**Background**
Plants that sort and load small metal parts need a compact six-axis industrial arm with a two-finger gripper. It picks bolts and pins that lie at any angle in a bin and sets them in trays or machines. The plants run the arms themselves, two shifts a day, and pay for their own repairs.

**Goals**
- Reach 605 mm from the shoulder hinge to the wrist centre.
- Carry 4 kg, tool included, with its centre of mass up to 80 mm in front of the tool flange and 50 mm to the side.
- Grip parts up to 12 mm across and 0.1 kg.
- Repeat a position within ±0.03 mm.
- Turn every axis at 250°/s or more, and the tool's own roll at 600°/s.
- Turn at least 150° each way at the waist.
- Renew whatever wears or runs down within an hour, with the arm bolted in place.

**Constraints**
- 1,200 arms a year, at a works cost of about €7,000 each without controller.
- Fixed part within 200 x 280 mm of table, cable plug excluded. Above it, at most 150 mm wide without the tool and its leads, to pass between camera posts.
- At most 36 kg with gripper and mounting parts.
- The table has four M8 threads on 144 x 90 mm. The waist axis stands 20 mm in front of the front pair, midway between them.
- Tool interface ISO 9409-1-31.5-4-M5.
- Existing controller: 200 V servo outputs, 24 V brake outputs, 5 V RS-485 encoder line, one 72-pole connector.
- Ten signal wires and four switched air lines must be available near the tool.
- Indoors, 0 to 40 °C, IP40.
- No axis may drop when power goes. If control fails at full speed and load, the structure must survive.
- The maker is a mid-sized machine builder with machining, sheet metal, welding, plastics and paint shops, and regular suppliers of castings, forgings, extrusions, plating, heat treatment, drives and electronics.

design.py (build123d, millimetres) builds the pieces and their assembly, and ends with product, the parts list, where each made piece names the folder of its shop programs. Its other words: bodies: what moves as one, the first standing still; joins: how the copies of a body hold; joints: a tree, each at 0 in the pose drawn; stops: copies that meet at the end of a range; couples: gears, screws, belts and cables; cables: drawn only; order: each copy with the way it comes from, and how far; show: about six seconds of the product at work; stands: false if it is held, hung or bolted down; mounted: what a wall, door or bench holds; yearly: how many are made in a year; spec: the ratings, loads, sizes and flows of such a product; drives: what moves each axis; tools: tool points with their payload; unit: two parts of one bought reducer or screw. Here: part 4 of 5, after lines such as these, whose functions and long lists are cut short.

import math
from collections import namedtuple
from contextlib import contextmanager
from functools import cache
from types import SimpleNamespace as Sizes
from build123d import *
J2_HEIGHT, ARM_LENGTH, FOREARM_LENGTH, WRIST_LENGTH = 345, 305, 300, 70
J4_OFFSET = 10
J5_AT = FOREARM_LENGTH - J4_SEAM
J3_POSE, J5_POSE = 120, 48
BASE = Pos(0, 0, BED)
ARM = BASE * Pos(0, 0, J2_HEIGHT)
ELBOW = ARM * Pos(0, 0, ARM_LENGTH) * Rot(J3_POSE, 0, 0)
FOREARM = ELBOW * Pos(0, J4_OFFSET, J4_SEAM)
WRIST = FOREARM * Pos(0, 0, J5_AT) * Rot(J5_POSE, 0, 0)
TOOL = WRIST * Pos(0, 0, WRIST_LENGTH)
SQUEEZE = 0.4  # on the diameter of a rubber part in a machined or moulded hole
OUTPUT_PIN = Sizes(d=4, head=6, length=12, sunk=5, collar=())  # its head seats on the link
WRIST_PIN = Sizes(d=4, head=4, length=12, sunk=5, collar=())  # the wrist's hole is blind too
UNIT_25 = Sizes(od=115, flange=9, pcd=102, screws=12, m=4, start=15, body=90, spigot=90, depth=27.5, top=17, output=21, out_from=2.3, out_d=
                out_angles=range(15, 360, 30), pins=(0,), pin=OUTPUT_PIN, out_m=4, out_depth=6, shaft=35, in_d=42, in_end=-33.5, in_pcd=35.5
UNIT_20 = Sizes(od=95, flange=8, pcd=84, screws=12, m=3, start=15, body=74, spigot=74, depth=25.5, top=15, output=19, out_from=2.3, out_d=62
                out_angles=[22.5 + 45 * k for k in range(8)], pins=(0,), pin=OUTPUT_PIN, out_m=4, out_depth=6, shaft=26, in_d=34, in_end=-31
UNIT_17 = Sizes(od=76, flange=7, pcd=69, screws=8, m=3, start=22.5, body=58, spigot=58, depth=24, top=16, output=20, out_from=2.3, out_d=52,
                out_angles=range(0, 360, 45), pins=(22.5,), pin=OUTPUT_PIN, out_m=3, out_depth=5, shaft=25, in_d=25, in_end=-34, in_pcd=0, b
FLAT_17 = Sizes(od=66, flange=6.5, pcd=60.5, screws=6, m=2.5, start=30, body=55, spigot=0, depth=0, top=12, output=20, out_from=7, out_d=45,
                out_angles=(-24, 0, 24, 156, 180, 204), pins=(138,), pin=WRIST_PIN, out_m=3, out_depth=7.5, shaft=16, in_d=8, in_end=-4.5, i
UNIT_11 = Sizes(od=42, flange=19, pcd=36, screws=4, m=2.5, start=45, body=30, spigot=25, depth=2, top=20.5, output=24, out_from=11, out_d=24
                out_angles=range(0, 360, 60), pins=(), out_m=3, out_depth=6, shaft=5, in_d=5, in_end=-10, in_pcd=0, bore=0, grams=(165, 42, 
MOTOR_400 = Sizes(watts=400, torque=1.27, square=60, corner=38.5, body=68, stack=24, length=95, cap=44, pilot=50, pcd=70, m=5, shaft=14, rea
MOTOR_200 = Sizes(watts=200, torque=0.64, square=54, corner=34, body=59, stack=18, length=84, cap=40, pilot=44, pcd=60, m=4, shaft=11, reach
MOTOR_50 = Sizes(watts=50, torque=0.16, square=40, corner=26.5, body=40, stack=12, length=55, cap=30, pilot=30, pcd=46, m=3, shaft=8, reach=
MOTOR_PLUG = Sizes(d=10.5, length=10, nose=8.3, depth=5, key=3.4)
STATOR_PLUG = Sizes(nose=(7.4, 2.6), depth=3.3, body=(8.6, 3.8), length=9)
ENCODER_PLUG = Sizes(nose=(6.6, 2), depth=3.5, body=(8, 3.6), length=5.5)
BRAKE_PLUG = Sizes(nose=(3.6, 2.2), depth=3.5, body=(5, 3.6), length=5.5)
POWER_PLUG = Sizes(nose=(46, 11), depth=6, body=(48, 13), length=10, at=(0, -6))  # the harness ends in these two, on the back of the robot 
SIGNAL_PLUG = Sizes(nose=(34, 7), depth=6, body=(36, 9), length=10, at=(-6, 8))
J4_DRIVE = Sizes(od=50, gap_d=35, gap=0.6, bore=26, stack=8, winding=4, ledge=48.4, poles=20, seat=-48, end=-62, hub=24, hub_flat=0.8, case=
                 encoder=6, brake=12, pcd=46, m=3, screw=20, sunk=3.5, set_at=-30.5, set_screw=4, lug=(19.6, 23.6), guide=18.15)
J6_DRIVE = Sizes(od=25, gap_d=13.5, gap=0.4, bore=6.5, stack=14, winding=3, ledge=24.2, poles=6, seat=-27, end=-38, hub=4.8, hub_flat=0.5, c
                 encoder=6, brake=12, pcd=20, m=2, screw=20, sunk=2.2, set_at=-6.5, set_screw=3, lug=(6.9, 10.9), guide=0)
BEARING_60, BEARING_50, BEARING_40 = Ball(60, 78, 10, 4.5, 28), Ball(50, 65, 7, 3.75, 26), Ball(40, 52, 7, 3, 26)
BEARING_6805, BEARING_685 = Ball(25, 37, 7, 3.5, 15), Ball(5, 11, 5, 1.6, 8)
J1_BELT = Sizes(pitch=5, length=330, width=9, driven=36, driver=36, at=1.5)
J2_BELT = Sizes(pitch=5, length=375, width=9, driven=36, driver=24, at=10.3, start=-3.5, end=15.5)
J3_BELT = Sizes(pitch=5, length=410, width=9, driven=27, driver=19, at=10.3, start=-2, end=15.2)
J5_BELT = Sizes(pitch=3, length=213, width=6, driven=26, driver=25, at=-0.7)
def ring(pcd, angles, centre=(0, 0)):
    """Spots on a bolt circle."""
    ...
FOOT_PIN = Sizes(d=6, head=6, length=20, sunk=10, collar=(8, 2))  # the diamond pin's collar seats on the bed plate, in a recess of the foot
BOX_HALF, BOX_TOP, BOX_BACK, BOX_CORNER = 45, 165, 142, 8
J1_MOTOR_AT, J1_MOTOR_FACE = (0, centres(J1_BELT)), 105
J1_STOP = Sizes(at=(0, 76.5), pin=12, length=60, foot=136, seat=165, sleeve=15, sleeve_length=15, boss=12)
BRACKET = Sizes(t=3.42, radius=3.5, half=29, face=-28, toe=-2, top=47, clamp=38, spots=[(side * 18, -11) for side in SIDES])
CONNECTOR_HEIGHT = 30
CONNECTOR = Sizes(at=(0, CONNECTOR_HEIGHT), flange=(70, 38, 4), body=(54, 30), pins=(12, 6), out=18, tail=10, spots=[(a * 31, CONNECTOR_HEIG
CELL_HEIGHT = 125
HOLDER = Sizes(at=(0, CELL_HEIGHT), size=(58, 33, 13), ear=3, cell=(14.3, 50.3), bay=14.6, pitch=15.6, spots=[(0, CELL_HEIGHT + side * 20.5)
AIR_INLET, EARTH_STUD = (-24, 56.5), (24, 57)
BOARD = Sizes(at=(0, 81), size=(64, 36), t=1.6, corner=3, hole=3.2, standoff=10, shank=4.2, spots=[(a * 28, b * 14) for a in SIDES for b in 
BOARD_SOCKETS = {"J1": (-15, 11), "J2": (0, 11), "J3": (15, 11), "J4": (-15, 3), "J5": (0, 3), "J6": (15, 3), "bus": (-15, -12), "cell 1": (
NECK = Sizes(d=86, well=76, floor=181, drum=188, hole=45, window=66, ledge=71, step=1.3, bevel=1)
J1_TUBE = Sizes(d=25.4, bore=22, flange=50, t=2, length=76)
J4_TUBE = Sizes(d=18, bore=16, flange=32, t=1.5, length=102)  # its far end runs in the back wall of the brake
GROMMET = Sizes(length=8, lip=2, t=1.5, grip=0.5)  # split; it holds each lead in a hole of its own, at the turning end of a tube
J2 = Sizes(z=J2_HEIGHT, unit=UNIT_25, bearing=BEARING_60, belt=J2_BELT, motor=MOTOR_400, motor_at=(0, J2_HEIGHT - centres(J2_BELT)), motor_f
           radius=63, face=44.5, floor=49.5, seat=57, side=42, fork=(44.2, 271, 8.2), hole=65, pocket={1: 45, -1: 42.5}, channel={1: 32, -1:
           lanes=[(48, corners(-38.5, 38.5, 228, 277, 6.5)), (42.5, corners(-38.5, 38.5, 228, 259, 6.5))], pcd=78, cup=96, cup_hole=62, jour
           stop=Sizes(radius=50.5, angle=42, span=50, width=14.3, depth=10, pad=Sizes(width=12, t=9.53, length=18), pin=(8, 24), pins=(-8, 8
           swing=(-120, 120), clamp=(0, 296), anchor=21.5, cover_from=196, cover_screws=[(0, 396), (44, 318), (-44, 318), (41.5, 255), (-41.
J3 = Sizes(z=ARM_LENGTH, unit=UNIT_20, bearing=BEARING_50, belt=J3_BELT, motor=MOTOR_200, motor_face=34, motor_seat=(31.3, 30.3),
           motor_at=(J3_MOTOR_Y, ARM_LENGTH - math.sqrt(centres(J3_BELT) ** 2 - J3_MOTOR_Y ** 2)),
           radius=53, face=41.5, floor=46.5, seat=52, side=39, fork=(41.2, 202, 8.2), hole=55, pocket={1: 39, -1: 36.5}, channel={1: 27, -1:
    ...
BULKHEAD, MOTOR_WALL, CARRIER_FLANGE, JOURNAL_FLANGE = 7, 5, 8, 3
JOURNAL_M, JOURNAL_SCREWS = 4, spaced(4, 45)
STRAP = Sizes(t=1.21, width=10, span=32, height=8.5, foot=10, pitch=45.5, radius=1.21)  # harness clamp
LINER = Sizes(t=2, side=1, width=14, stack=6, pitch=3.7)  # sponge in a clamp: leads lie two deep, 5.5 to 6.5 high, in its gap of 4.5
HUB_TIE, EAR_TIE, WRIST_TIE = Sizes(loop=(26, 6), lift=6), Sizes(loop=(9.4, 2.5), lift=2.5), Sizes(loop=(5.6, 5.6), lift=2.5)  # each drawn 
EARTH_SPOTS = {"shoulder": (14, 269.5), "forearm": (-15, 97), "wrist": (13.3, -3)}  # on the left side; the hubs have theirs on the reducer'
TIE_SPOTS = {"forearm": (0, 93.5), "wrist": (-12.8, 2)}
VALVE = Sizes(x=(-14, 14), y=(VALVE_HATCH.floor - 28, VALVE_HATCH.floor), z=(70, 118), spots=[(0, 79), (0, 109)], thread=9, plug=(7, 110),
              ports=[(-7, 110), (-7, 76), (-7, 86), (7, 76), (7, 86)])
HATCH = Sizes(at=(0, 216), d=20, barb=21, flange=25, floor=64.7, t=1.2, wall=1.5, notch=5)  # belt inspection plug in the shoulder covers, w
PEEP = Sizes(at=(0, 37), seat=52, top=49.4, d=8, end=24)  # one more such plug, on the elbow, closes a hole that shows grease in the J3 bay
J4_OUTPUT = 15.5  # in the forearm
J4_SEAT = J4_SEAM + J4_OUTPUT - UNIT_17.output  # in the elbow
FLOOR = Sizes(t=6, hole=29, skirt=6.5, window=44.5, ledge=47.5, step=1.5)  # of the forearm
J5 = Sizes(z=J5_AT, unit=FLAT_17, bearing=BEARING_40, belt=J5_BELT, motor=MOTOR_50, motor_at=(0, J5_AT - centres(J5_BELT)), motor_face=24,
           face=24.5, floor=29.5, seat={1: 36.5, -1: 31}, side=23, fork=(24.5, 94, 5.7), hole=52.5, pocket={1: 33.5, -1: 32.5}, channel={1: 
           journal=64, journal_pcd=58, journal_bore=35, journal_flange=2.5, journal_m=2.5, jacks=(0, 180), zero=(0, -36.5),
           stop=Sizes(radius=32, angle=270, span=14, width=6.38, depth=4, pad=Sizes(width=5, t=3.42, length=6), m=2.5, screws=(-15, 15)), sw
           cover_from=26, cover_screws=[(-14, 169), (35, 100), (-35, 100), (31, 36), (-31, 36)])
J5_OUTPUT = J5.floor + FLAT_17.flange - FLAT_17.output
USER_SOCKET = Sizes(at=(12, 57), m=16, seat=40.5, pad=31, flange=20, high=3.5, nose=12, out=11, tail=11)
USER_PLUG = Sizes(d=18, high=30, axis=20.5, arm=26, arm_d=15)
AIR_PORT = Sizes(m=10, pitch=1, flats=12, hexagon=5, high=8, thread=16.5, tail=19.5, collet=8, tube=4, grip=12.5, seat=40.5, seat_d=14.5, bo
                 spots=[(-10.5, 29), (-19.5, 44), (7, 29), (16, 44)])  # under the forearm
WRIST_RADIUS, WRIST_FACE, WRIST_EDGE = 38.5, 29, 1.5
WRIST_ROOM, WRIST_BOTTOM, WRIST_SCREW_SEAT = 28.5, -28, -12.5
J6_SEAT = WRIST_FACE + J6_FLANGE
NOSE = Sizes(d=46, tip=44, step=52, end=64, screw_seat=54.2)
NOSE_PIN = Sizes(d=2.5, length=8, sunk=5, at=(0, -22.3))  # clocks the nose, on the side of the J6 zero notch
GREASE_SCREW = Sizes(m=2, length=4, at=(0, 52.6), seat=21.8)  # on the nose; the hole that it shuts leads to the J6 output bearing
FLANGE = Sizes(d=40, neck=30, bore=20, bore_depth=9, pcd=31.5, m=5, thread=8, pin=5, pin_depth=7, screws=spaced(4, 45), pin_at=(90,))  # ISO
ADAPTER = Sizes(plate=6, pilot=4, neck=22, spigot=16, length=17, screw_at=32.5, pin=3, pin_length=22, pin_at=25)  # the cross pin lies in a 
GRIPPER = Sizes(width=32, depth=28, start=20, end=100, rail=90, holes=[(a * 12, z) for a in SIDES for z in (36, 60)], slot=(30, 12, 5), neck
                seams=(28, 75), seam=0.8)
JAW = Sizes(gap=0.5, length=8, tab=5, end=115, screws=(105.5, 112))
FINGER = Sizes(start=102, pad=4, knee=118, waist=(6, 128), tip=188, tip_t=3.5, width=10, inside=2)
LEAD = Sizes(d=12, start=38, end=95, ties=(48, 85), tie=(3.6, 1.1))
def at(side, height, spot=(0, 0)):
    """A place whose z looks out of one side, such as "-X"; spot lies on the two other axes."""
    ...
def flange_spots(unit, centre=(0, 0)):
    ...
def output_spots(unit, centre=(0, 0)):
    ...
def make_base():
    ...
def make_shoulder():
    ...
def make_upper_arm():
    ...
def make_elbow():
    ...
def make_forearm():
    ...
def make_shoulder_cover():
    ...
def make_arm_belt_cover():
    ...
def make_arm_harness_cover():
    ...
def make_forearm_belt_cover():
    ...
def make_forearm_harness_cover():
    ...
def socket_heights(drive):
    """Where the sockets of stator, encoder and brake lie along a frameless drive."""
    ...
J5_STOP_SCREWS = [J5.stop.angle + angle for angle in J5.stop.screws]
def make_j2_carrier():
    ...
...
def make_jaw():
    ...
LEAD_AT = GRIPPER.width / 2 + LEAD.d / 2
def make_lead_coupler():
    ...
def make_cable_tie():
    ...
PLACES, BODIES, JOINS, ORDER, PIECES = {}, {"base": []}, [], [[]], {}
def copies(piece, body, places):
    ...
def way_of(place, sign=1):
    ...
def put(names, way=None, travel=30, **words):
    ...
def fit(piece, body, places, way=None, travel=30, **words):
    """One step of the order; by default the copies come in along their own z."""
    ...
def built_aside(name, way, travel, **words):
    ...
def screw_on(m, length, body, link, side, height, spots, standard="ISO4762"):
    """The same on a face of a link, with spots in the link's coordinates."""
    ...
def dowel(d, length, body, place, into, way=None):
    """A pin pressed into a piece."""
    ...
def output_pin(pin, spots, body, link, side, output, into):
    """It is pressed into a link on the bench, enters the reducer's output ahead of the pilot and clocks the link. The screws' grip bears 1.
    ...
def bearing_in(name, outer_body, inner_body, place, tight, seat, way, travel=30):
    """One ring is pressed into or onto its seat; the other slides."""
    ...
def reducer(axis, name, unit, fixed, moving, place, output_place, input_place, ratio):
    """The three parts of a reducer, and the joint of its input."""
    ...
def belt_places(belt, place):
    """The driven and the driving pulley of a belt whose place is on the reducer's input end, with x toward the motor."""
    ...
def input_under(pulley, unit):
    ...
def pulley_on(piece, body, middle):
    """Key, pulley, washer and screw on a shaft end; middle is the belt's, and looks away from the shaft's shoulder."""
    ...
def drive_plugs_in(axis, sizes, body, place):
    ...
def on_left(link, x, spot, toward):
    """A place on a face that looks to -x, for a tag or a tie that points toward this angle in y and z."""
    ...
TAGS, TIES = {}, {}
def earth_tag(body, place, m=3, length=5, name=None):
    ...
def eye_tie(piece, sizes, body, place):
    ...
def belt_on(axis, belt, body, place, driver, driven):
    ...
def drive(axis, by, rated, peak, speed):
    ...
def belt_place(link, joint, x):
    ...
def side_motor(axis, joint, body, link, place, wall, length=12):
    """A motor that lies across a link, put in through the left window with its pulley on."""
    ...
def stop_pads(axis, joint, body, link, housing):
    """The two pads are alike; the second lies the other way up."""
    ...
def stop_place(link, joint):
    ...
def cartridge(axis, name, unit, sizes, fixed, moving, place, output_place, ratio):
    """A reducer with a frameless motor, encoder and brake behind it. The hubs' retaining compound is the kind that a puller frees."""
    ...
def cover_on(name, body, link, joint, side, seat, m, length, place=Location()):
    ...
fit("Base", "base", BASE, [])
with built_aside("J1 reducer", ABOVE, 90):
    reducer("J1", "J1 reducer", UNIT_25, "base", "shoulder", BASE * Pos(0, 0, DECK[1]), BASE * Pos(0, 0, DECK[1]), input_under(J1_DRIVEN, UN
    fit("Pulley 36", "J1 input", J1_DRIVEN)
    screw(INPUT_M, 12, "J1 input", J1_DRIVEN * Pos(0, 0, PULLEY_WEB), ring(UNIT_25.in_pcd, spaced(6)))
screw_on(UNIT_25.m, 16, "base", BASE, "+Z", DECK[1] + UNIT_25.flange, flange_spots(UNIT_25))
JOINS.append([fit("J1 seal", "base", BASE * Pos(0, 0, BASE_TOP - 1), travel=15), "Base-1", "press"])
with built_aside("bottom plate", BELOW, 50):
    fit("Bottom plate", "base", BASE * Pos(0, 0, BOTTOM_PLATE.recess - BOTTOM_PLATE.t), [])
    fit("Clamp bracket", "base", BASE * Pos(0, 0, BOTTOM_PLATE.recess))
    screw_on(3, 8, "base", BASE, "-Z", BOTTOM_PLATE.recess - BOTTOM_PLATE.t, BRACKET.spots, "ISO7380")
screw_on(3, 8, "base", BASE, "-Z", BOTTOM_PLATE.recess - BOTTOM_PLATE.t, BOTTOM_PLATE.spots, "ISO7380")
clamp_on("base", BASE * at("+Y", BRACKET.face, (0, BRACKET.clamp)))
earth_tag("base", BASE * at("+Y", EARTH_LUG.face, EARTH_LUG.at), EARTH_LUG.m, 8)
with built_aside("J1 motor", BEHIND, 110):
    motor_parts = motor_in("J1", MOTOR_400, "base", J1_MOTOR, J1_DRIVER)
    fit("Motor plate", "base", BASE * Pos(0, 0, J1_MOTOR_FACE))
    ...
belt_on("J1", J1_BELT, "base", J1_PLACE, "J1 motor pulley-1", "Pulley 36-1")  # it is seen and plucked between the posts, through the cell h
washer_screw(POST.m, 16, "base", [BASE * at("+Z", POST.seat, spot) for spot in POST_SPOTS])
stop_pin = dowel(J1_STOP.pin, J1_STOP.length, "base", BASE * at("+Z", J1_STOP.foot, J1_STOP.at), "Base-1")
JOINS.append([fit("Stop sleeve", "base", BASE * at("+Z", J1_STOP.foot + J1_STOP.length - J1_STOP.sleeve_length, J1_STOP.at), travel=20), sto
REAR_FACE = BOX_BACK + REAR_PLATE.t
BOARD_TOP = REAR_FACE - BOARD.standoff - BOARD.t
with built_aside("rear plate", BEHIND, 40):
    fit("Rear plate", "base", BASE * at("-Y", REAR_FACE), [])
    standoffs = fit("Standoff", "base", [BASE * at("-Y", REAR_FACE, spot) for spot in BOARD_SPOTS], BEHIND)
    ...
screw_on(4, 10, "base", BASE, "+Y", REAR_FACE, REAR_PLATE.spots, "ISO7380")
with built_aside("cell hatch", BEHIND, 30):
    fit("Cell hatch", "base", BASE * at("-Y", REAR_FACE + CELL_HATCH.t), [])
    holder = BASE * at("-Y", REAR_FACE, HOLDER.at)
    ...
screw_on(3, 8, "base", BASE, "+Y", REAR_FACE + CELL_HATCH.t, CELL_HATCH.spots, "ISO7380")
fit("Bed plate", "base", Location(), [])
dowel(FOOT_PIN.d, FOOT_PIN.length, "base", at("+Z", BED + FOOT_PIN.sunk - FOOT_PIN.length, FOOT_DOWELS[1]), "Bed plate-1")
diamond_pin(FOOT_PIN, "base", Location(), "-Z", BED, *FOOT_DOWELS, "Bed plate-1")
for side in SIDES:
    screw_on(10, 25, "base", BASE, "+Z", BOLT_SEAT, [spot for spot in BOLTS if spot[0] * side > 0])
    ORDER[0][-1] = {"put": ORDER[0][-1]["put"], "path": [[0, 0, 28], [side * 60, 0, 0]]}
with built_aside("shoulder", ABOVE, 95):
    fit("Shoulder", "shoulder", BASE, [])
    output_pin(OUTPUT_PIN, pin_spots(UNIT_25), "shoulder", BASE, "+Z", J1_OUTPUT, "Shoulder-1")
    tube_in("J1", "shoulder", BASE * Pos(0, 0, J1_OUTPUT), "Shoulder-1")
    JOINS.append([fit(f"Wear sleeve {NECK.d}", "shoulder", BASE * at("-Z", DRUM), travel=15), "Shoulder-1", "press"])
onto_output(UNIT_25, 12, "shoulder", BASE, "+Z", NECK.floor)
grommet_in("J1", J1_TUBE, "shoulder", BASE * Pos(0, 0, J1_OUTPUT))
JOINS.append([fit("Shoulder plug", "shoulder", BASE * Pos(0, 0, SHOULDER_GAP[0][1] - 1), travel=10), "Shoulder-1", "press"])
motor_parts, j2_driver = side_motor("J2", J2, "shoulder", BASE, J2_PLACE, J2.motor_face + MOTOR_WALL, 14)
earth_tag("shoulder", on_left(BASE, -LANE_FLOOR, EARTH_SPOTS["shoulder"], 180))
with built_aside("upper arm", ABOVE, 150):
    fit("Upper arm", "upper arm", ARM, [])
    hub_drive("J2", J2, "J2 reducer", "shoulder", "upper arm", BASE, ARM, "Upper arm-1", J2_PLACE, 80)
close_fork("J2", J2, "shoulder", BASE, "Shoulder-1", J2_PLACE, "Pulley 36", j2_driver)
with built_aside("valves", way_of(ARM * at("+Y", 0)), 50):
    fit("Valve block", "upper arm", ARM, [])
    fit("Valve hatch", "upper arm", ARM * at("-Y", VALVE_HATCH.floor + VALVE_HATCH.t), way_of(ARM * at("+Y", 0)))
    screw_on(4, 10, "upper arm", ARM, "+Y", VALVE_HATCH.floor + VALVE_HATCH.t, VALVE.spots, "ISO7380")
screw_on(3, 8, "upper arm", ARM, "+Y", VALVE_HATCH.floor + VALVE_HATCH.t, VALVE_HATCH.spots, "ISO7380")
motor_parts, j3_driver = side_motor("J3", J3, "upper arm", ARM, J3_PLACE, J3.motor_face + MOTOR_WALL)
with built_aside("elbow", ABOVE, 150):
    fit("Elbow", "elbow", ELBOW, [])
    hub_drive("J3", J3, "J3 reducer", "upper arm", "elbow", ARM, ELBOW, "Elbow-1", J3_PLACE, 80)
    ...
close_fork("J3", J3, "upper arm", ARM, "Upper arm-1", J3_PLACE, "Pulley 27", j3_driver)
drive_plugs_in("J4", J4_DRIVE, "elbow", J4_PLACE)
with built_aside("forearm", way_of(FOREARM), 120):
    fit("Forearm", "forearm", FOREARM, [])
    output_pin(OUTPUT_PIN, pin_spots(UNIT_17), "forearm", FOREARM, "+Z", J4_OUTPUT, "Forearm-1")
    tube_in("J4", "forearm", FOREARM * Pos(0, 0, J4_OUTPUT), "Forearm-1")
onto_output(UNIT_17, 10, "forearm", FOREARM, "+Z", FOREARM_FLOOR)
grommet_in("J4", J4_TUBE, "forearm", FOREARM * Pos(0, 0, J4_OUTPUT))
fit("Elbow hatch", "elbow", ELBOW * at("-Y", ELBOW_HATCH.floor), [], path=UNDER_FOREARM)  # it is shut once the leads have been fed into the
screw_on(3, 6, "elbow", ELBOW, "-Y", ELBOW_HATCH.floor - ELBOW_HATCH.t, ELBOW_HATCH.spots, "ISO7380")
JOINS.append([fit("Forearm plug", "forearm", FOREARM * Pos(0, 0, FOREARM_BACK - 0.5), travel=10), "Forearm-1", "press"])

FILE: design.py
J5_PLACE = belt_place(FOREARM, J5, J5_INPUT)
motor_parts, j5_driver = side_motor("J5", J5, "forearm", FOREARM, J5_PLACE, J5.floor)
drive("J5", motor_parts, 7.8, 28, 327)
PORT_PLACES = [FOREARM * at("-Y", -AIR_PORT.seat, spot) for spot in AIR_PORT.spots]
ports = fit("Air port", "forearm", PORT_PLACES)
JOINS.extend([plug, port, "press"] for plug, port in zip(fit("Air plug", "forearm", [place * Pos(0, 0, AIR_PORT.high) for place in PORT_PLACES], travel=15), ports))
SOCKET_PLACE = FOREARM * at("+Y", USER_SOCKET.seat, USER_SOCKET.at)
fit("User socket", "forearm", SOCKET_PLACE)

# ---- wrist, J5 and J6
J6_PLACE = WRIST * Pos(0, 0, J6_SEAT)
with built_aside("wrist", way_of(FOREARM), 110):
    fit("Wrist", "wrist", WRIST, [])
    output_pin(WRIST_PIN, WRIST_PINS, "wrist", WRIST, "-X", J5_OUTPUT, "Wrist-1")
    dowel(NOSE_PIN.d, NOSE_PIN.length, "wrist", WRIST * at("+Z", WRIST_FACE - NOSE_PIN.sunk, NOSE_PIN.at), "Wrist-1")
    stop_pads("J5", J5, "wrist", WRIST, "Wrist-1")
    with built_aside("J6 drive", way_of(J6_PLACE), 70):
        drive("J6", cartridge("J6", "J6 reducer", UNIT_11, J6_DRIVE, "wrist", "flange", J6_PLACE, J6_PLACE, -50), 3.5, 8.3, 680)
    fit("Wrist nose", "wrist", WRIST, travel=40)
    screw_on(UNIT_11.m, 30, "wrist", WRIST, "+Z", NOSE.screw_seat, flange_spots(UNIT_11))
    screw_on(GREASE_SCREW.m, GREASE_SCREW.length, "wrist", WRIST, "+Y", GREASE_SCREW.seat, [GREASE_SCREW.at])
    fit("Tool flange", "flange", WRIST)
    screw_on(UNIT_11.out_m, 10, "flange", WRIST, "+Z", WRIST_LENGTH - FLANGE.bore_depth, output_spots(UNIT_11))
j5_seat = belt_places(J5_BELT, J5_PLACE)[0]
with built_aside("J5 reducer", way_of(J5_PLACE), 30):
    j5_back = J5.floor + FLAT_17.flange
    reducer("J5", "J5 reducer", FLAT_17, "forearm", "wrist", FOREARM * at("-X", j5_back, (0, J5_AT)), WRIST * at("-X", j5_back), input_under(j5_seat, FLAT_17), 100)
    j5_driven = pulley_on("J5 pulley", "J5 input", j5_seat * Pos(0, 0, J5_BELT.at))
screw_on(FLAT_17.m, 12, "forearm", FOREARM, "+X", j5_back, flange_spots(FLAT_17, (0, J5_AT)))
screw_on(FLAT_17.out_m, 35, "wrist", WRIST, "-X", WRIST_SCREW_SEAT, output_spots(FLAT_17))
with built_aside("J5 journal", way_of(J5_PLACE, -1), 30):
    support = fit("J5 journal", "forearm", FOREARM * at("+X", -J5.floor, (0, J5_AT)), [])
    bearing_in("J5 bearing", "wrist", "forearm", WRIST * at("+X", -J5.side), "inner", support, way_of(J5_PLACE))
    fit("J5 stop", "forearm", stop_place(FOREARM, J5), travel=20)
    screw_on(J5.stop.m, 6, "forearm", FOREARM, "-X", -J5.floor - J5.journal_flange, ring(J5.journal_pcd, J5_STOP_SCREWS, (0, J5_AT)), "ISO7380")
screw_on(J5.journal_m, 6, "forearm", FOREARM, "-X", -J5.floor - J5.journal_flange, ring(J5.journal_pcd, JOURNAL_SCREWS, (0, J5_AT)), "ISO7380")
belt_on("J5", J5_BELT, "forearm", J5_PLACE, j5_driver, j5_driven)
drive_plugs_in("J6", J6_DRIVE, "wrist", J6_PLACE)
earth_tag("wrist", on_left(WRIST, WRIST_FLOOR, EARTH_SPOTS["wrist"], 100))
eye_tie("Wrist tie", WRIST_TIE, "wrist", on_left(WRIST, WRIST_FLOOR, TIE_SPOTS["wrist"], 65))
earth_tag("forearm", on_left(FOREARM, -J5.floor, EARTH_SPOTS["forearm"], -90))
eye_tie("Ear tie", EAR_TIE, "forearm", on_left(FOREARM, -J5.floor, TIE_SPOTS["forearm"], 90))

# ---- covers
for side, half_turn in ((1, Location()), (-1, Rot(0, 0, 180))):
    shell = cover_on("Shoulder cover", "shoulder", BASE, J2, side, J2.seat, 3, 8, half_turn)
    JOINS.append([fit("Hatch plug", "shoulder", BASE * half_turn * at("+X", HATCH.floor, HATCH.at), travel=10), shell, "snap"])
    cover_on("Arm belt cover" if side > 0 else "Arm harness cover", "upper arm", ARM, J3, side, J3.seat, 3, 8)
    cover_on("Forearm belt cover" if side > 0 else "Forearm harness cover", "forearm", FOREARM, J5, side, J5.seat[side], 2.5, 6)
JOINS.append([fit("Hatch plug", "elbow", ELBOW * at("+Y", PEEP.seat, PEEP.at), travel=10), "Elbow-1", "press"])

# ---- tool
with built_aside("adapter", way_of(TOOL), 20):
    fit("Gripper adapter", "flange", TOOL, [])
    dowel(FLANGE.pin, 10, "flange", TOOL * Pos(*ring(FLANGE.pcd, FLANGE.pin_at)[0], -5), "Gripper adapter-1", way_of(TOOL, -1))
    dowel(ADAPTER.pin, ADAPTER.pin_length, "flange", TOOL * at("-Y", ADAPTER.pin_length / 2, (0, ADAPTER.pin_at)), "Gripper adapter-1")
screw_on(FLANGE.m, 12, "flange", TOOL, "+Z", ADAPTER.plate, ring(FLANGE.pcd, FLANGE.screws))
JAWS = {"right jaw": TOOL, "left jaw": TOOL * Rot(0, 0, 180)}
put(copies("Gripper", "flange", [TOOL]) + [name for body, place in JAWS.items() for name in copies("Gripper jaw", body, [place])], way_of(TOOL))
screw_on(4, 16, "flange", TOOL, "-Y", -GRIPPER.depth / 2, [(0, ADAPTER.screw_at)], "ISO7380")
for body, place in JAWS.items():
    fit("Finger", body, place, way_of(place * at("+X", 0)))
    screw_on(3, 8, body, place, "+X", PAD + FINGER.pad, [(0, z) for z in JAW.screws])
fit("Lead coupler", "flange", TOOL * Pos(LEAD_AT, 0), way_of(TOOL * at("+X", 0)))
for tie in fit("Cable tie", "flange", [TOOL * Pos(0, 0, z) for z in LEAD.ties], [], in_place="tied"):
    JOINS.extend([[tie, "Gripper-1", "tie"], [tie, "Lead coupler-1", "tie"]])
PLUG_PLACE = SOCKET_PLACE * Pos(0, 0, USER_SOCKET.high)
fit("User plug", "forearm", PLUG_PLACE)


# Supply, all from the controller's cabinet through the connector at the base's back, where 56 of 72 poles are taken and a free row parts the power plug from the rest:
#   200 V three-phase from six servo amplifiers, one to each motor, by "Jn power": 8 A peak for J1 and J2, 5 A for J3, 2 A for J4 to J6.
#   24 V 2 A from the brake outputs, by two more cores of "Jn power", or by "J4 brake" and "J6 brake".
#   5 V 1 A and the RS-485 line by "encoder bus" to the encoder board, from there by "Jn encoder".
#   Two 3.6 V cells, each through its own fuse and diode on the board, keep the turn counts when that is off; a supercapacitor bridges their change.
#   24 V 0.5 A from the hand outputs by "valves" to four coils; 24 V 1 A and signals by "user", socket and plug to the gripper's own driver.
#   The two-channel stop circuit in the cabinet opens the amplifiers' contactors and the brake outputs, so that all brakes close.
#   Earth: "earth" to the stud on the rear plate, and from there a chain of 1.5 mm2 wires to the lug in the base and across each joint to a tag on each link, as far as the wrist.
#   The four servo motors have an earth core in "Jn power" besides; the frameless ones are earthed by their sleeves.
# Air, 0.1 to 0.39 MPa: "air" from the port on the rear plate to the valves, "air 1" to "air 4" from there to the ports under the forearm,
# which are plugged until they are used. The valves vent into the upper arm, which is not airtight.
# Service loops let the rear plate come out 100 mm, and the valves 60 mm, before anything is unplugged.
# Each lead is a loose, greased bunch of fine-stranded ETFE cores without a sheath, as is usual inside an arm, and is drawn as one round cable
# The phases are 0.5 mm2 (1.25 across) to J1 and J2, 0.3 to J3 and 0.2 (0.9 across) beyond; all other cores are 0.1 (0.7 across).
# Clamps, ties and grommets hold the leads on both sides of each joint. Between them each has 10 mm to spare, which is not drawn
Lead = namedtuple("Lead", "name d finish column layer waist roll")
LEADS = {lead.name: lead for lead in (  # its place in the flat bundle, in the J1 tube and in the J4 tube
    Lead("J2 power", 4, "orange rubber", 4, -1, (-2, -6), None), Lead("J2 encoder", 2.5, "green rubber", 4, 1, (-2, 6), None),
    Lead("J3 power", 4, "orange rubber", -2, -1, (2, -2), None), Lead("J3 encoder", 2.5, "green rubber", 2, 1, (2, 6), None),
    Lead("J4 power", 3, "orange rubber", -1, -1, (6, 2), None), Lead("J4 encoder", 2.5, "green rubber", -1, 1, (-6, 6), None),
    Lead("J4 brake", 2, "black rubber", -2, 1, (6, 6), None),
    Lead("J5 power", 3, "orange rubber", 1, -1, (6, -2), (0, -5.9)), Lead("J5 encoder", 2.5, "green rubber", 1, 1, (-6, 2), (5.9, 0)),
    Lead("J6 power", 2.5, "orange rubber", 0, 1, (-6, -2), (-5.9, 0)), Lead("J6 encoder", 2.5, "green rubber", 2, -1, (-6, -6), (-4.3, -4.3)),
    Lead("J6 brake", 2, "black rubber", 3, 1, (2, -6), (-4.4, 4.4)),
    Lead("user", 3.5, "grey rubber", 0, -1, (2, 2), (0, 5.8)), Lead("valves", 3.5, "grey rubber", 3, -1, (6, -6), None),
    Lead("earth", 2, "yellow rubber", -3, -1, (-2, 2), (4.4, -4.4)),
    Lead("air", 4, "blue plastic", -3, 1, (-2, -2), None),
    Lead("air 1", 4, "blue plastic", -3, 1, None, (-2, -2)), Lead("air 2", 4, "blue plastic", -2, -1, None, (-2, 2)),
    Lead("air 3", 4, "blue plastic", 2, 1, None, (2, -2)), Lead("air 4", 4, "blue plastic", 3, -1, None, (2, 2)))}
FRAMES = {"base": BASE, "shoulder": BASE, "upper arm": ARM, "elbow": ELBOW, "forearm": FOREARM, "wrist": WRIST, "flange": TOOL}
BEND = 3.3  # bend radius in diameters
CABLES = []


def lay(name, d, finish, way):
    """A cable along straight lines between corners (body, x, y, z), which are rounded."""
    points = [(FRAMES[body] * Pos(*point)).position for body, *point in way]
    legs = [b - a for a, b in zip(points, points[1:])]
    through = [(way[0][0], points[0], legs[0])]
    for (body, *_), point, before, after in zip(way[1:], points[1:], legs, legs[1:]):
        reach = BEND * d * math.tan(math.radians(before.get_angle(after)) / 2)
        through += [(body, point - before.normalized() * reach, before), (body, point + after.normalized() * reach, after)] if reach > 0.5 else [(body, point, before + after)]
    through.append((way[-1][0], points[-1], legs[-1]))
    CABLES.append({"name": name, "d": d, "finish": finish,
                   "through": [[body, [round(v, 2) for v in point], [round(v, 3) for v in heading.normalized()]] for body, point, heading in through]})


def on(body, *points):
    return [(body, *point) for point in points]


def seen_from(body, place, *points):
    """Corners that are given in the frame of a tag or a tie."""
    return on(body, *(tuple((FRAMES[body].inverse() * place * Pos(*point)).position) for point in points))


def spread(lead, middle=0):
    """The side of a motor that a lead passes, and its place in that half of the bundle."""
    return math.copysign(1, lead.column - middle + lead.layer / 4), abs(lead.column - middle) - 2


def stacked(lead):
    """A lead's height over the middle of the flat bundle."""
    return lead.layer * (LINER.stack - lead.d) / 2


TAIL = BOX_BACK - CONNECTOR.tail
BEHIND_PLUGS = TAIL - POWER_PLUG.length
POWER_ROW, SIGNAL_ROW = CONNECTOR_HEIGHT + POWER_PLUG.at[1], CONNECTOR_HEIGHT + SIGNAL_PLUG.at[1]
BEFORE_BOARD = BOARD_TOP - 17
BASE_MIDDLE = 0.5  # in the base the bundle has one more column
COIL = Sizes(radius=12.8, spread=1.3, corners=6)  # one turn in the J5 journal takes up the wrist's swing

WRIST_LEADS = {"J6 encoder": (-3.4, -1, 1), "J6 power": (-0.9, 1, 1), "J6 brake": (1.5, -1, -1), "earth": (3.6, 1, -1)}  # place in the ear's tie; outward and upward in the coil


def off_board(name, aside=0):
    """The start of a lead, straight out of its socket on the encoder board."""
    x, z = BOARD.at[0] + BOARD_SOCKETS[name][0] + aside, BOARD.at[1] + BOARD_SOCKETS[name][1]
    return [(x, BOARD_TOP, z), (x, BEFORE_BOARD, z)]


def off_tag(name, side, length):
    """The start of one of the two wires in an earth tag."""
    return seen_from(*TAGS[name], (side * 0.8, 0, 0), (side * 0.8, -length, 0))


def through_base(lead):
    """Along the floor past the J1 motor, through a service loop in the column, and up through the clamp."""
    (side, place), (a, b) = spread(lead, BASE_MIDDLE), lead.waist
    nest = LINER.pitch * (place + 1.5)
    x, z = side * (28 + 2 * lead.layer), 11.5 + nest
    across, flat = LINER.pitch * (lead.column - BASE_MIDDLE), BRACKET.face + STRAP.height / 2 + stacked(lead)
    if "encoder" in lead.name:
        start = on("base", *off_board(lead.name[:2]), (x, BEFORE_BOARD - 4, z))
    elif lead.name == "air":
        start = on("base", (AIR_INLET[0], REAR_FACE - AIR_PORT.tail, AIR_INLET[1]), (AIR_INLET[0], 113.5, AIR_INLET[1]), (x, 113.5, z))
    elif lead.name == "earth":
        start = off_tag("base", -1, 16) + on("base", (x, 106, z))
    else:
        pin, row = (0.9 * across, SIGNAL_ROW) if lead.name in ("user", "valves") else (1.6 * across, POWER_ROW + 2 * lead.layer)
        start = on("base", (pin, BEHIND_PLUGS, row), (pin, BEHIND_PLUGS - 8, row), (x, 98, z))
    return start + on("base", (x, 30 + nest, z), (x, 30 + nest, 82 + nest), (x, 4 - nest, 82 + nest), (x, 15 - nest, 14),
                      (across, flat, 14), (across, flat, BRACKET.clamp + 14), (a, b, 88))


def into_shoulder(lead):
    return on("shoulder", (*lead.waist, 166), (*lead.waist, 195 + lead.layer))


def through_clamp(lead, joint):
    """A lead's x and y in the clamp on a left ear."""
    return -joint.channel_floor[-1] - STRAP.height / 2 - stacked(lead), joint.clamp[0] + LINER.pitch * lead.column


def round_j2_motor(lead):
    """Out of the shoulder by the lanes on both sides of the motor's window."""
    side, (outer, rank) = spread(lead)[0], divmod(2 * abs(lead.column) + (lead.layer > 0), 4)
    y = side * (32.5 + 3.7 * outer)
    return on("shoulder", (-24 - 4 * rank, y, 194 + outer), (-34 - 2 * rank, y, 230), (-50.5 - (2.5 - 1.3 * outer) * rank, y, 251), (through_clamp(lead, J2)[0], y, 271))


def up_ear(lead, body, joint):
    """Through the clamp on a left ear, over the journal's flange, and to its middle."""
    (x, y), z, over = through_clamp(lead, joint), joint.clamp[1], -joint.floor - JOURNAL_FLANGE - 5.2 - 1.9 * lead.layer
    climb = [(over, y - 2 * joint.clamp[0] / 3, joint.z - joint.journal / 2 - 2)] if joint.channel_floor[-1] == joint.floor else []
    return on(body, (x, y, z - 16), (x, y, z + 10), *climb, (over, 2 * lead.column, joint.z + 2 * lead.layer))


def through_hub(lead, body):
    """From a journal's middle to the tie on the reducer's wall, and through it."""
    way = seen_from(body, TIES[body], *(((LINER.pitch - 0.2) * lead.column, along, stacked(lead)) for along in (4, -10)))
    return on(body, (way[0][1], 2 * lead.column, 2 * lead.layer)) + way


def lane_spot(lead, deep):
    """A lead's column and depth in the lane of the upper arm, where they lie so many deep."""
    return divmod(2 * (lead.column + 3) + (lead.layer > 0), deep)


def into_lane(lead, z):
    column, rank = lane_spot(lead, 5)
    return -31 - 1.8 * rank, 3 * column - 15.4, z


def up_arm(lead):
    """Out of the upper arm by the lane in front of the motor's window."""
    (_, y, _), (_, low), (column, high) = into_lane(lead, 0), lane_spot(lead, 5), lane_spot(lead, 4)
    return (on("upper arm", into_lane(lead, 136), (-47.6 - 1.6 * low, y, 154 + low), (-48.7 - 2.6 * high, 3.3 * column - 19.4, 192))
            + up_ear(lead, "upper arm", J3))


def along_arm(lead):
    return on("upper arm", (-23.5 - 2 * lead.layer, LINER.pitch * lead.column, 72))


def into_forearm(lead):
    a, b = lead.roll
    return (on("elbow", (-24 - 2 * lead.layer, J4_OFFSET + 3 * lead.column, 55), (a, J4_OFFSET + b, 68), (a, J4_OFFSET + b, 90))
            + on("forearm", (a, b, J4_OUTPUT - GROMMET.length)))


def round_j5_motor(lead):
    y = WRIST_LEADS[lead.name][0]
    return on("forearm", (*lead.roll, 29), (-19, y, 48), (-33.5, y, 48))


def into_wrist(lead):
    """Through the ear's tie, once round inside the journal, and through the wrist's tie."""
    y, outward, upward = WRIST_LEADS[lead.name]
    ear = seen_from("forearm", TIES["forearm"], (y, 10, 0), (y, -5, 0))
    tie = seen_from("wrist", TIES["wrist"], *((-outward * COIL.spread, along, upward * COIL.spread) for along in (7, -7.5)))
    step, way = 360 / COIL.corners, []
    for k in range(COIL.corners - 1):
        x = ear[0][1] - 0.3 + (tie[0][1] - ear[0][1]) * k / (COIL.corners - 1)
        body, turned_by, centre = ("forearm", 0, J5_AT) if k < 2 else ("wrist", J5_POSE, 0)
        way += on(body, (x, *ring(2 * (COIL.radius + outward * COIL.spread) / math.cos(math.radians(step / 2)), [160 - k * step - turned_by], (0, centre))[0]))
    return ear + way + tie


def to_motor(body, joint, part, drop):
    """The end of a lead, up into one of the two plugs of a motor that lies across a link."""
    motor, (y, z) = joint.motor, joint.motor_at
    side, length, high = (-1, MOTOR_PLUG.length, MOTOR_PLUG.d) if part == "power" else (1, ENCODER_PLUG.length, ENCODER_PLUG.body[1])
    x, y, z = joint.motor_face - motor.body - length / 2, y + side * motor.socket, z - motor.socket - high / 2
    return on(body, (x, y, z - drop), (x, y, z))


def to_j4(part):
    """The end of a lead at the J4 drive, which it reaches along a corner of the elbow."""
    k = ("power", "encoder", "brake").index(part)
    x, z, half = 3 * k - 24, J4_SEAT + socket_heights(J4_DRIVE)[k], (STATOR_PLUG, ENCODER_PLUG, BRAKE_PLUG)[k].body[0] / 2
    return on("elbow", (-24, -10 + 3 * k, 56), (x, -17.5, 76), (x, -17.5, z), (-half, -21, z))


def to_j6(part):
    """The end of a lead at the J6 drive, from the wrist's tie on round to its plug."""
    stator, encoder, brake = (J6_SEAT + z for z in socket_heights(J6_DRIVE))
    return on("wrist", *{"power": ((-21, 12.5, 14.5), (-18.5, 3.5, stator + STATOR_PLUG.body[1] / 2)),
                         "encoder": ((-22, 14, 13.5), (-22, 14, encoder), (-17.5, ENCODER_PLUG.body[0] / 2, encoder)),
                         "brake": ((-21, 13.5, 13.5), (-21, 13.5, -8), (-17.5, BRAKE_PLUG.body[0] / 2, brake))}[part])


def route(lead):
    axis, _, part = lead.name.partition(" ")
    if axis == "air" and part:
        k = int(part)
        (x, z), (across, port), y = VALVE.ports[k], AIR_PORT.spots[k - 1], -7 - 3 * k
        slant = 3 if port < AIR_PORT.spots[-1][1] else 7
        return (on("upper arm", (x, VALVE.y[0], z), (x, y, z), (x + 16, y, 118), into_lane(lead, 117)) + up_arm(lead) + through_hub(lead, "elbow") + into_forearm(lead)
                + on("forearm", (*lead.roll, port), (across, AIR_PORT.tail - AIR_PORT.seat + slant, port), (across, AIR_PORT.tail - AIR_PORT.seat, port)))
    way = through_base(lead) + into_shoulder(lead)
    if axis == "J2":
        return way + to_motor("shoulder", J2, part, 14)
    way += round_j2_motor(lead) + up_ear(lead, "shoulder", J2) + through_hub(lead, "upper arm")
    if axis in ("air", "valves"):
        x, z = VALVE.ports[0] if axis == "air" else VALVE.plug
        return way + along_arm(lead._replace(column=min(lead.column, 0))) + on("upper arm", (26, -22 - 2 * lead.layer, 78), (x, -14, z), (x, VALVE.y[0], z))
    way += along_arm(lead)
    if axis == "J3":
        end = to_motor("upper arm", J3, part, 14 if part == "power" else 8.3)
        return way + ([] if part == "power" else on("upper arm", (end[0][1], 16, end[0][3]))) + end
    way += up_arm(lead) + through_hub(lead, "elbow")
    if axis == "J4":
        return way + to_j4(part)
    way += into_forearm(lead)
    if axis == "user":
        x, z = USER_SOCKET.at
        return way + on("forearm", (*lead.roll, 32), (x, 24.5, 44), (x, USER_SOCKET.seat - USER_SOCKET.tail, z - 2))
    if axis == "J5":
        return way + on("forearm", (*lead.roll, 29)) + to_motor("forearm", J5, part, 10)
    return way + round_j5_motor(lead) + into_wrist(lead) + to_j6(part)


def earth_routes(lead):
    """From each link's tag to the next one's; in a hub both wires go through the tie."""
    def back_to_tag(body):
        _, x, y, z = through_hub(lead, body)[-1]
        return through_hub(lead, body) + on(body, (x, y - 14, z), (x, y - 14, 14)) + off_tag(body, -1, 8)[::-1]

    def on_from_tag(body):
        return off_tag(body, 1, 8) + through_hub(lead._replace(column=lead.column + 0.6), body)[1:]

    return {"base": off_tag("rear plate", -1, 14) + on("base", (-6, 110, EARTH_STUD[1]), (-12, 110, 92), (-33, 112, 92)) + off_tag("base", 1, 18)[::-1],
            "shoulder": through_base(lead) + into_shoulder(lead) + round_j2_motor(lead)[:-1] + on("shoulder", (-50, -34, 268.7)) + off_tag("shoulder", -1, 7)[::-1],
            "upper arm": off_tag("shoulder", 1, 8) + on("shoulder", (*through_clamp(lead, J2), 276)) + up_ear(lead, "shoulder", J2)[1:] + back_to_tag("upper arm"),
            "elbow": on_from_tag("upper arm") + along_arm(lead) + up_arm(lead) + back_to_tag("elbow"),
            "forearm": on_from_tag("elbow") + into_forearm(lead) + round_j5_motor(lead) + on("forearm", (-33.5, -12, 70)) + off_tag("forearm", 1, 6)[::-1],
            "wrist": off_tag("forearm", -1, 8) + on("forearm", (-33.5, WRIST_LEADS["earth"][0], 78.5)) + into_wrist(lead) + off_tag("wrist", 0, 7)[::-1]}


for each in LEADS.values():
    for link, corners_of_way in earth_routes(each).items() if each.name == "earth" else [("", route(each))]:
        lay(f"earth to {link}" if link else each.name, each.d, each.finish, corners_of_way)

J1_PLUG_Y, J1_BACK = J1_MOTOR_AT[1] + MOTOR_400.socket, J1_MOTOR_FACE - MOTOR_400.body
lay("J1 power", 4, "orange rubber", on("base", (0, BEHIND_PLUGS, POWER_ROW + 4), (0, 108.5, POWER_ROW + 4), (-6, 108.5, 88), (24, 115, 88),
                                       *((MOTOR_400.socket, J1_PLUG_Y + y, J1_BACK - MOTOR_PLUG.length / 2) for y in (19, MOTOR_PLUG.d / 2))))
lay("J1 encoder", 2.5, "green rubber", on("base", *off_board("J1"), (31, 109, 94), (31, 109, 48), (-MOTOR_400.socket, 116, 44),
                                          *((-MOTOR_400.socket, J1_PLUG_Y + y, J1_BACK - ENCODER_PLUG.length / 2) for y in (12, ENCODER_PLUG.body[1] / 2))))
lay("encoder bus", 3, "green rubber", on("base", *off_board("bus"), (16, BEFORE_BOARD, SIGNAL_ROW), (16, TAIL, SIGNAL_ROW)))
for cell in ("cell 1", "cell 2"):
    for pole, finish, aside in (("plus", "red rubber", -1), ("minus", "black rubber", 1)):
        x = BOARD_SOCKETS[cell][0] + aside
        lay(f"{cell} {pole}", 1.5, finish, on("base", *off_board(cell, aside), (x, BEFORE_BOARD, 90), (x, BOARD_TOP - 2.5, 100), (x, BOARD_TOP + 1, CELL_HEIGHT - HOLDER.size[1] / 2)))
lay("earth", 2, "yellow rubber", off_tag("rear plate", 1, 9) + on("base", (3, TAIL - 9, EARTH_STUD[1]), (22, TAIL - 9, SIGNAL_ROW + 2), (22, TAIL, SIGNAL_ROW + 2)))


def loop(name, d, finish, *way):
    """A free lead through (body, point, heading), each in its body's frame."""
    CABLES.append({"name": name, "d": d, "finish": finish, "through": [
        [body, [round(v, 2) for v in (FRAMES[body] * Pos(*point)).position], [round(v, 3) for v in ((FRAMES[body] * Pos(*heading)).position - FRAMES[body].position).normalized()]]
        for body, point, heading in way]})


OUTLET = (USER_SOCKET.at[0] + USER_PLUG.arm, USER_SOCKET.seat + USER_SOCKET.high + USER_PLUG.axis, USER_SOCKET.at[1])
# The tool's leads hang outside, so the controller keeps J6 within half a turn each way while this gripper is on.
loop("gripper supply", 3, "#e6dfcf rubber", ("forearm", (OUTLET[0], OUTLET[1] - 1.6, OUTLET[2]), (1, -0.2, 0)), ("forearm", (83, 21, 76), (0.4, -0.7, 0.45)),
     ("forearm", (94, -25, 113), (-0.35, -0.7, 0.6)), ("flange", (48, -24, -34), (-0.9, 0.2, 0.4)), ("flange", (31, -14, 12), (-0.3, 0.25, 1)), ("flange", (LEAD_AT, -1.5, LEAD.start), (0, 0.1, 1)))
loop("gripper signals", 3, "#e6dfcf rubber", ("forearm", (OUTLET[0], OUTLET[1] + 1.6, OUTLET[2]), (1, -0.1, 0)), ("forearm", (90, 21, 69), (0.45, -0.8, 0.4)),
     ("forearm", (102, -39, 113), (-0.3, -0.65, 0.7)), ("flange", (59, -28, -10), (-0.75, 0.3, 0.6)), ("flange", (LEAD_AT + 1, 1.5, LEAD.start), (-0.2, 0.2, 1)))
loop("gripper lead", 4.5, "black rubber", ("flange", (LEAD_AT, 0, LEAD.end), (0, 0, 1)), ("flange", (LEAD_AT + 1, 0, 106), (0, 0, 1)), ("flange", (LEAD_AT + 2, -14, 120), (0, -1, 0)),
     ("flange", (LEAD_AT + 2, -28, 106), (0, 0, -1)), ("flange", (LEAD_AT, -18, 50), (0, 0, -1)), ("flange", (LEAD_AT + 3, -18, 18), (0, 0, -1)),
     ("flange", (LEAD_AT + 4, -4, 4), (0, 1, 0)), ("flange", (LEAD_AT + 1, 10, 18), (-0.2, 0, 1)), ("flange", (GRIPPER.width / 2, 9, 33), (-0.6, -0.1, 1)))


def placed(piece, shape):
    return [place * shape for place in PLACES[piece]]


if __name__ == "__main__":
    assembly = Compound(children=[
        *placed("Base", make_base()),  # Base
        *placed("J1 reducer housing", make_reducer_housing(UNIT_25)),  # J1 reducer housing
        *placed("J1 reducer output", make_reducer_output(UNIT_25)),  # J1 reducer output
        *placed("J1 reducer input", make_reducer_input(UNIT_25)),  # J1 reducer input
        *placed("O-ring 90", make_o_ring(UNIT_25)),  # O-ring 90
        *placed("Pulley 36", make_pulley_36()),  # Pulley 36
        *placed("J1 seal", make_lip_seal(NECK.d, UNIT_25)),  # J1 seal
        *placed("Motor 400 W", make_motor(MOTOR_400)),  # Motor 400 W
        *placed("Motor 400 W shaft", make_motor_shaft(MOTOR_400)),  # Motor 400 W shaft
        *placed("Motor plate", make_motor_plate()),  # Motor plate
        *placed("J1 motor pulley", make_stock_pulley("J1 motor pulley")),  # J1 motor pulley
        *placed("Key 5x5x12", make_key(MOTOR_400.shaft)),  # Key 5x5x12
        *placed("End washer 18", make_end_washer(MOTOR_400.shaft)),  # End washer 18
        *placed("Post", make_post()),  # Post
        *placed("Motor plug", make_motor_plug()),  # Motor plug
        *placed("Encoder plug", make_flat_plug(ENCODER_PLUG)),  # Encoder plug
        *placed("J1 belt", make_belt(J1_BELT)),  # J1 belt
        *placed("Stop sleeve", make_bush(J1_STOP.sleeve, 0.97 * J1_STOP.pin, J1_STOP.sleeve_length)),  # Stop sleeve
        *placed("Bottom plate", make_bottom_plate()),  # Bottom plate
        *placed("Clamp bracket", make_clamp_bracket()),  # Clamp bracket
        *placed("Rear plate", make_rear_plate()),  # Rear plate
        *placed("Standoff", make_bush(BOARD.shank, 3, BOARD.standoff)),  # Standoff
        *placed("Encoder board", make_encoder_board()),  # Encoder board
        *placed("Robot connector", make_connector()),  # Robot connector
        *placed("Power plug", make_flat_plug(POWER_PLUG)),  # Power plug
        *placed("Signal plug", make_flat_plug(SIGNAL_PLUG)),  # Signal plug
        *placed("Air port", make_air_port()),  # Air port
        *placed("Air plug", make_air_plug()),  # Air plug
        *placed("Earth tag", make_earth_tag(4)),  # Earth tag
        *placed("Earth tag M3", make_earth_tag(3)),  # Earth tag M3
        *placed("Cell hatch", make_cell_hatch()),  # Cell hatch
        *placed("Cell holder", make_cell_holder()),  # Cell holder
        *placed("Cell", make_cell()),  # Cell
        *placed("Bed plate", make_bed_plate()),  # Bed plate
        *placed("J1 tube", make_j1_tube()),  # J1 tube
        *placed("J1 grommet", make_grommet(J1_TUBE, "waist")),  # J1 grommet
        *placed("Shoulder", make_shoulder()),  # Shoulder
        *placed("Wear sleeve 86", make_wear_sleeve(NECK.d)),  # Wear sleeve 86
        *placed("Shoulder plug", make_window_plug(NECK.window + 2, NECK.ledge - 1, NECK.step, 4)),  # Shoulder plug
        *placed("J2 motor pulley", make_stock_pulley("J2 motor pulley")),  # J2 motor pulley
        *placed("Upper arm", make_upper_arm()),  # Upper arm
        *placed("J2 reducer housing", make_reducer_housing(UNIT_25)),  # J2 reducer housing
        *placed("J2 reducer output", make_reducer_output(UNIT_25)),  # J2 reducer output
        *placed("J2 reducer input", make_reducer_input(UNIT_25)),  # J2 reducer input
        *placed("J2 carrier", make_j2_carrier()),  # J2 carrier
        *placed("Wear sleeve 96", make_wear_sleeve(J2.cup)),  # Wear sleeve 96
        *placed("J2 seal", make_lip_seal(J2.cup, UNIT_25)),  # J2 seal
        *placed("J2 bearing outer ring", make_ring(BEARING_60, outer=True)),  # J2 bearing outer ring
        *placed("J2 bearing inner ring", make_ring(BEARING_60, outer=False)),  # J2 bearing inner ring
        *placed("J2 stop pad", make_j2_stop_pad()),  # J2 stop pad
        *placed("J2 stop", make_j2_stop()),  # J2 stop
        *placed("Valve block", make_valves()),  # Valve block
        *placed("Valve hatch", make_valve_hatch()),  # Valve hatch
        *placed("Motor 200 W", make_motor(MOTOR_200)),  # Motor 200 W
        *placed("Motor 200 W shaft", make_motor_shaft(MOTOR_200)),  # Motor 200 W shaft
        *placed("J3 motor pulley", make_stock_pulley("J3 motor pulley")),  # J3 motor pulley
        *placed("Key 4x4x10", make_key(MOTOR_200.shaft)),  # Key 4x4x10
        *placed("J2 journal", make_j2_journal()),  # J2 journal
        *placed("J2 belt", make_belt(J2_BELT)),  # J2 belt
        *placed("Harness clamp", make_harness_clamp()),  # Harness clamp
        *placed("Clamp liner", make_clamp_liner()),  # Clamp liner
        *placed("Hub tie", make_eye_tie(HUB_TIE)),  # Hub tie
        *placed("Elbow", make_elbow()),  # Elbow
        *placed("J3 reducer housing", make_reducer_housing(UNIT_20)),  # J3 reducer housing
        *placed("J3 reducer output", make_reducer_output(UNIT_20)),  # J3 reducer output
        *placed("J3 reducer input", make_reducer_input(UNIT_20)),  # J3 reducer input
        *placed("O-ring 74", make_o_ring(UNIT_20)),  # O-ring 74
        *placed("J3 carrier", make_j3_carrier()),  # J3 carrier
        *placed("Wear sleeve 80", make_wear_sleeve(J3.cup)),  # Wear sleeve 80
        *placed("J3 seal", make_lip_seal(J3.cup, UNIT_20)),  # J3 seal
        *placed("J3 bearing outer ring", make_ring(BEARING_50, outer=True)),  # J3 bearing outer ring
        *placed("J3 bearing inner ring", make_ring(BEARING_50, outer=False)),  # J3 bearing inner ring
        *placed("J3 stop pad", make_j3_stop_pad()),  # J3 stop pad
        *placed("J3 stop", make_j3_stop()),  # J3 stop
        *placed("J4 reducer housing", make_reducer_housing(UNIT_17)),  # J4 reducer housing
        *placed("J4 reducer output", make_reducer_output(UNIT_17)),  # J4 reducer output
        *placed("J4 reducer input", make_reducer_input(UNIT_17)),  # J4 reducer input
        *placed("O-ring 58", make_o_ring(UNIT_17)),  # O-ring 58
        *placed("J4 rotor shaft", make_j4_rotor_shaft()),  # J4 rotor shaft

        *placed("J4 rotor", make_rotor(J4_DRIVE)),  # J4 rotor
        *placed("J4 sleeve", make_j4_sleeve()),  # J4 sleeve
        *placed("J4 stator", make_stator(J4_DRIVE)),  # J4 stator
        *placed("J4 bearing outer ring", make_ring(BEARING_6805, outer=True)),  # J4 bearing outer ring
        *placed("J4 bearing inner ring", make_ring(BEARING_6805, outer=False)),  # J4 bearing inner ring
        *placed("J4 encoder", make_encoder(J4_DRIVE)),  # J4 encoder
        *placed("J4 encoder hub", make_hub(J4_DRIVE, J4_DRIVE.encoder)),  # J4 encoder hub
        *placed("J4 brake", make_brake(J4_DRIVE)),  # J4 brake
        *placed("J4 brake hub", make_hub(J4_DRIVE, J4_DRIVE.brake)),  # J4 brake hub
        *placed("Stator plug", make_flat_plug(STATOR_PLUG)),  # Stator plug
        *placed("Brake plug", make_flat_plug(BRAKE_PLUG)),  # Brake plug
        *placed("Elbow hatch", make_elbow_hatch()),  # Elbow hatch
        *placed("J3 journal", make_j3_journal()),  # J3 journal
        *placed("Pulley 27", make_pulley_27()),  # Pulley 27
        *placed("J3 belt", make_belt(J3_BELT)),  # J3 belt
        *placed("J4 tube", make_j4_tube()),  # J4 tube
        *placed("J4 grommet", make_grommet(J4_TUBE, "roll")),  # J4 grommet
        *placed("Forearm", make_forearm()),  # Forearm
        *placed("Forearm plug", make_window_plug(FLOOR.window + SQUEEZE, FLOOR.ledge - 0.3, FLOOR.step, 3.5)),  # Forearm plug
        *placed("Motor 50 W", make_motor(MOTOR_50)),  # Motor 50 W
        *placed("Motor 50 W shaft", make_motor_shaft(MOTOR_50)),  # Motor 50 W shaft
        *placed("J5 motor pulley", make_stock_pulley("J5 motor pulley")),  # J5 motor pulley
        *placed("Key 2x2x6", make_key(MOTOR_50.shaft)),  # Key 2x2x6
        *placed("End washer 11", make_end_washer(MOTOR_50.shaft)),  # End washer 11
        *placed("User socket", make_user_socket()),  # User socket
        *placed("Wrist", make_wrist()),  # Wrist
        *placed("J6 reducer housing", make_reducer_housing(UNIT_11)),  # J6 reducer housing
        *placed("J6 reducer output", make_reducer_output(UNIT_11)),  # J6 reducer output
        *placed("J6 reducer input", make_reducer_input(UNIT_11)),  # J6 reducer input
        *placed("J6 rotor shaft", make_j6_rotor_shaft()),  # J6 rotor shaft
        *placed("J6 rotor", make_rotor(J6_DRIVE)),  # J6 rotor
        *placed("J6 sleeve", make_j6_sleeve()),  # J6 sleeve
        *placed("J6 stator", make_stator(J6_DRIVE)),  # J6 stator
        *placed("J6 bearing outer ring", make_ring(BEARING_685, outer=True)),  # J6 bearing outer ring
        *placed("J6 bearing inner ring", make_ring(BEARING_685, outer=False)),  # J6 bearing inner ring
        *placed("J6 encoder", make_encoder(J6_DRIVE)),  # J6 encoder
        *placed("J6 encoder hub", make_hub(J6_DRIVE, J6_DRIVE.encoder)),  # J6 encoder hub
        *placed("J6 brake", make_brake(J6_DRIVE)),  # J6 brake
        *placed("J6 brake hub", make_hub(J6_DRIVE, J6_DRIVE.brake)),  # J6 brake hub
        *placed("Wrist nose", make_wrist_nose()),  # Wrist nose
        *placed("Tool flange", make_tool_flange()),  # Tool flange
        *placed("J5 reducer housing", make_reducer_housing(FLAT_17)),  # J5 reducer housing
        *placed("J5 reducer output", make_reducer_output(FLAT_17)),  # J5 reducer output
        *placed("J5 reducer input", make_reducer_input(FLAT_17)),  # J5 reducer input
        *placed("J5 pulley", make_stock_pulley("J5 pulley")),  # J5 pulley
        *placed("J5 bearing outer ring", make_ring(BEARING_40, outer=True, floats="outer")),  # J5 bearing outer ring
        *placed("J5 bearing inner ring", make_ring(BEARING_40, outer=False, floats="outer")),  # J5 bearing inner ring
        *placed("J5 journal", make_j5_journal()),  # J5 journal
        *placed("J5 stop pad", make_j5_stop_pad()),  # J5 stop pad
        *placed("J5 stop", make_j5_stop()),  # J5 stop
        *placed("J5 belt", make_belt(J5_BELT)),  # J5 belt
        *placed("Wrist tie", make_eye_tie(WRIST_TIE)),  # Wrist tie
        *placed("Ear tie", make_eye_tie(EAR_TIE)),  # Ear tie
        *placed("Shoulder cover", make_shoulder_cover()),  # Shoulder cover
        *placed("Hatch plug", make_hatch_plug()),  # Hatch plug
        *placed("Arm belt cover", make_arm_belt_cover()),  # Arm belt cover
        *placed("Forearm belt cover", make_forearm_belt_cover()),  # Forearm belt cover
        *placed("Arm harness cover", make_arm_harness_cover()),  # Arm harness cover
        *placed("Forearm harness cover", make_forearm_harness_cover()),  # Forearm harness cover
        *placed("Limiter M3", make_limiter(3)),  # Limiter M3
        *placed("Limiter M2.5", make_limiter(2.5)),  # Limiter M2.5
        *placed("Gripper adapter", make_gripper_adapter()),  # Gripper adapter
        *placed("Gripper", make_gripper()),  # Gripper
        *placed("Gripper jaw", make_jaw()),  # Gripper jaw
        *placed("Finger", make_finger()),  # Finger
        *placed("Lead coupler", make_lead_coupler()),  # Lead coupler
        *placed("Cable tie", make_cable_tie()),  # Cable tie
        *placed("User plug", make_user_plug()),  # User plug
        *placed("Button screw M2.5x6", make_screw("ISO7380", 2.5, 6)),  # Button screw M2.5x6
        *placed("Button screw M3x5", make_screw("ISO7380", 3, 5)),  # Button screw M3x5
        *placed("Button screw M3x6", make_screw("ISO7380", 3, 6)),  # Button screw M3x6
        *placed("Button screw M3x8", make_screw("ISO7380", 3, 8)),  # Button screw M3x8
        *placed("Button screw M4x10", make_screw("ISO7380", 4, 10)),  # Button screw M4x10
        *placed("Button screw M4x16", make_screw("ISO7380", 4, 16)),  # Button screw M4x16
        *placed("Button screw M4x5", make_screw("ISO7380", 4, 5)),  # Button screw M4x5
        *placed("Button screw M4x8", make_screw("ISO7380", 4, 8)),  # Button screw M4x8
        *placed("Countersunk screw M3x8", make_screw("ISO10642", 3, 8)),  # Countersunk screw M3x8
        *placed("Countersunk screw M4x12", make_screw("ISO10642", 4, 12)),  # Countersunk screw M4x12
        *placed("Countersunk screw M5x12", make_screw("ISO10642", 5, 12)),  # Countersunk screw M5x12
        *placed("Dowel 3x22", make_dowel(3, 22)),  # Dowel 3x22
        *placed("Dowel 2.5x8", make_dowel(2.5, 8)),  # Dowel 2.5x8
        *placed("Dowel 5x10", make_dowel(5, 10)),  # Dowel 5x10
        *placed("Dowel 6x20", make_dowel(6, 20)),  # Dowel 6x20
        *placed("Dowel 12x60", make_dowel(12, 60)),  # Dowel 12x60
        *placed("Diamond pin 4x12", make_diamond_pin(WRIST_PIN)),  # Diamond pin 4x12
        *placed("Diamond pin 6x12", make_diamond_pin(OUTPUT_PIN)),  # Diamond pin 6x12
        *placed("Diamond pin 6x20", make_diamond_pin(FOOT_PIN)),  # Diamond pin 6x20
        *placed("Pull pin 5x10", make_pull_pin(5, 10)),  # Pull pin 5x10
        *placed("Pull pin 6x20", make_pull_pin(6, 20)),  # Pull pin 6x20
        *placed("Pull pin 8x24", make_pull_pin(8, 24)),  # Pull pin 8x24
        *placed("Screw M10x25", make_screw("ISO4762", 10, 25)),  # Screw M10x25
        *placed("Screw M2.5x12", make_screw("ISO4762", 2.5, 12)),  # Screw M2.5x12
        *placed("Screw M2.5x30", make_screw("ISO4762", 2.5, 30)),  # Screw M2.5x30
        *placed("Screw M2x20", make_screw("ISO4762", 2, 20)),  # Screw M2x20
        *placed("Screw M2x4", make_screw("ISO4762", 2, 4)),  # Screw M2x4
        *placed("Screw M3x10", make_screw("ISO4762", 3, 10)),  # Screw M3x10
        *placed("Screw M3x12", make_screw("ISO4762", 3, 12)),  # Screw M3x12
        *placed("Screw M3x14", make_screw("ISO4762", 3, 14)),  # Screw M3x14
        *placed("Screw M3x16", make_screw("ISO4762", 3, 16)),  # Screw M3x16
        *placed("Screw M3x20", make_screw("ISO4762", 3, 20)),  # Screw M3x20
        *placed("Screw M3x35", make_screw("ISO4762", 3, 35)),  # Screw M3x35
        *placed("Screw M3x8", make_screw("ISO4762", 3, 8)),  # Screw M3x8
        *placed("Screw M4x12", make_screw("ISO4762", 4, 12)),  # Screw M4x12
        *placed("Screw M4x16", make_screw("ISO4762", 4, 16)),  # Screw M4x16
        *placed("Screw M5x10", make_screw("ISO4762", 5, 10)),  # Screw M5x10
        *placed("Screw M5x12", make_screw("ISO4762", 5, 12)),  # Screw M5x12
        *placed("Screw M5x16", make_screw("ISO4762", 5, 16)),  # Screw M5x16
        *placed("Set screw M3x3", make_screw("ISO4026", 3, 3)),  # Set screw M3x3
        *placed("Set screw M3x4", make_screw("ISO4026", 3, 4)),  # Set screw M3x4
        *placed("Washer screw M3x10", make_washer_screw(3, 10)),  # Washer screw M3x10
        *placed("Washer screw M3x12", make_washer_screw(3, 12)),  # Washer screw M3x12
        *placed("Washer screw M4x12", make_washer_screw(4, 12)),  # Washer screw M4x12
        *placed("Washer screw M5x14", make_washer_screw(5, 14)),  # Washer screw M5x14
        *placed("Washer screw M5x16", make_washer_screw(5, 16)),  # Washer screw M5x16
    ])

WHITE, BLACK = "#f1f0ea paint", "#101012 paint"
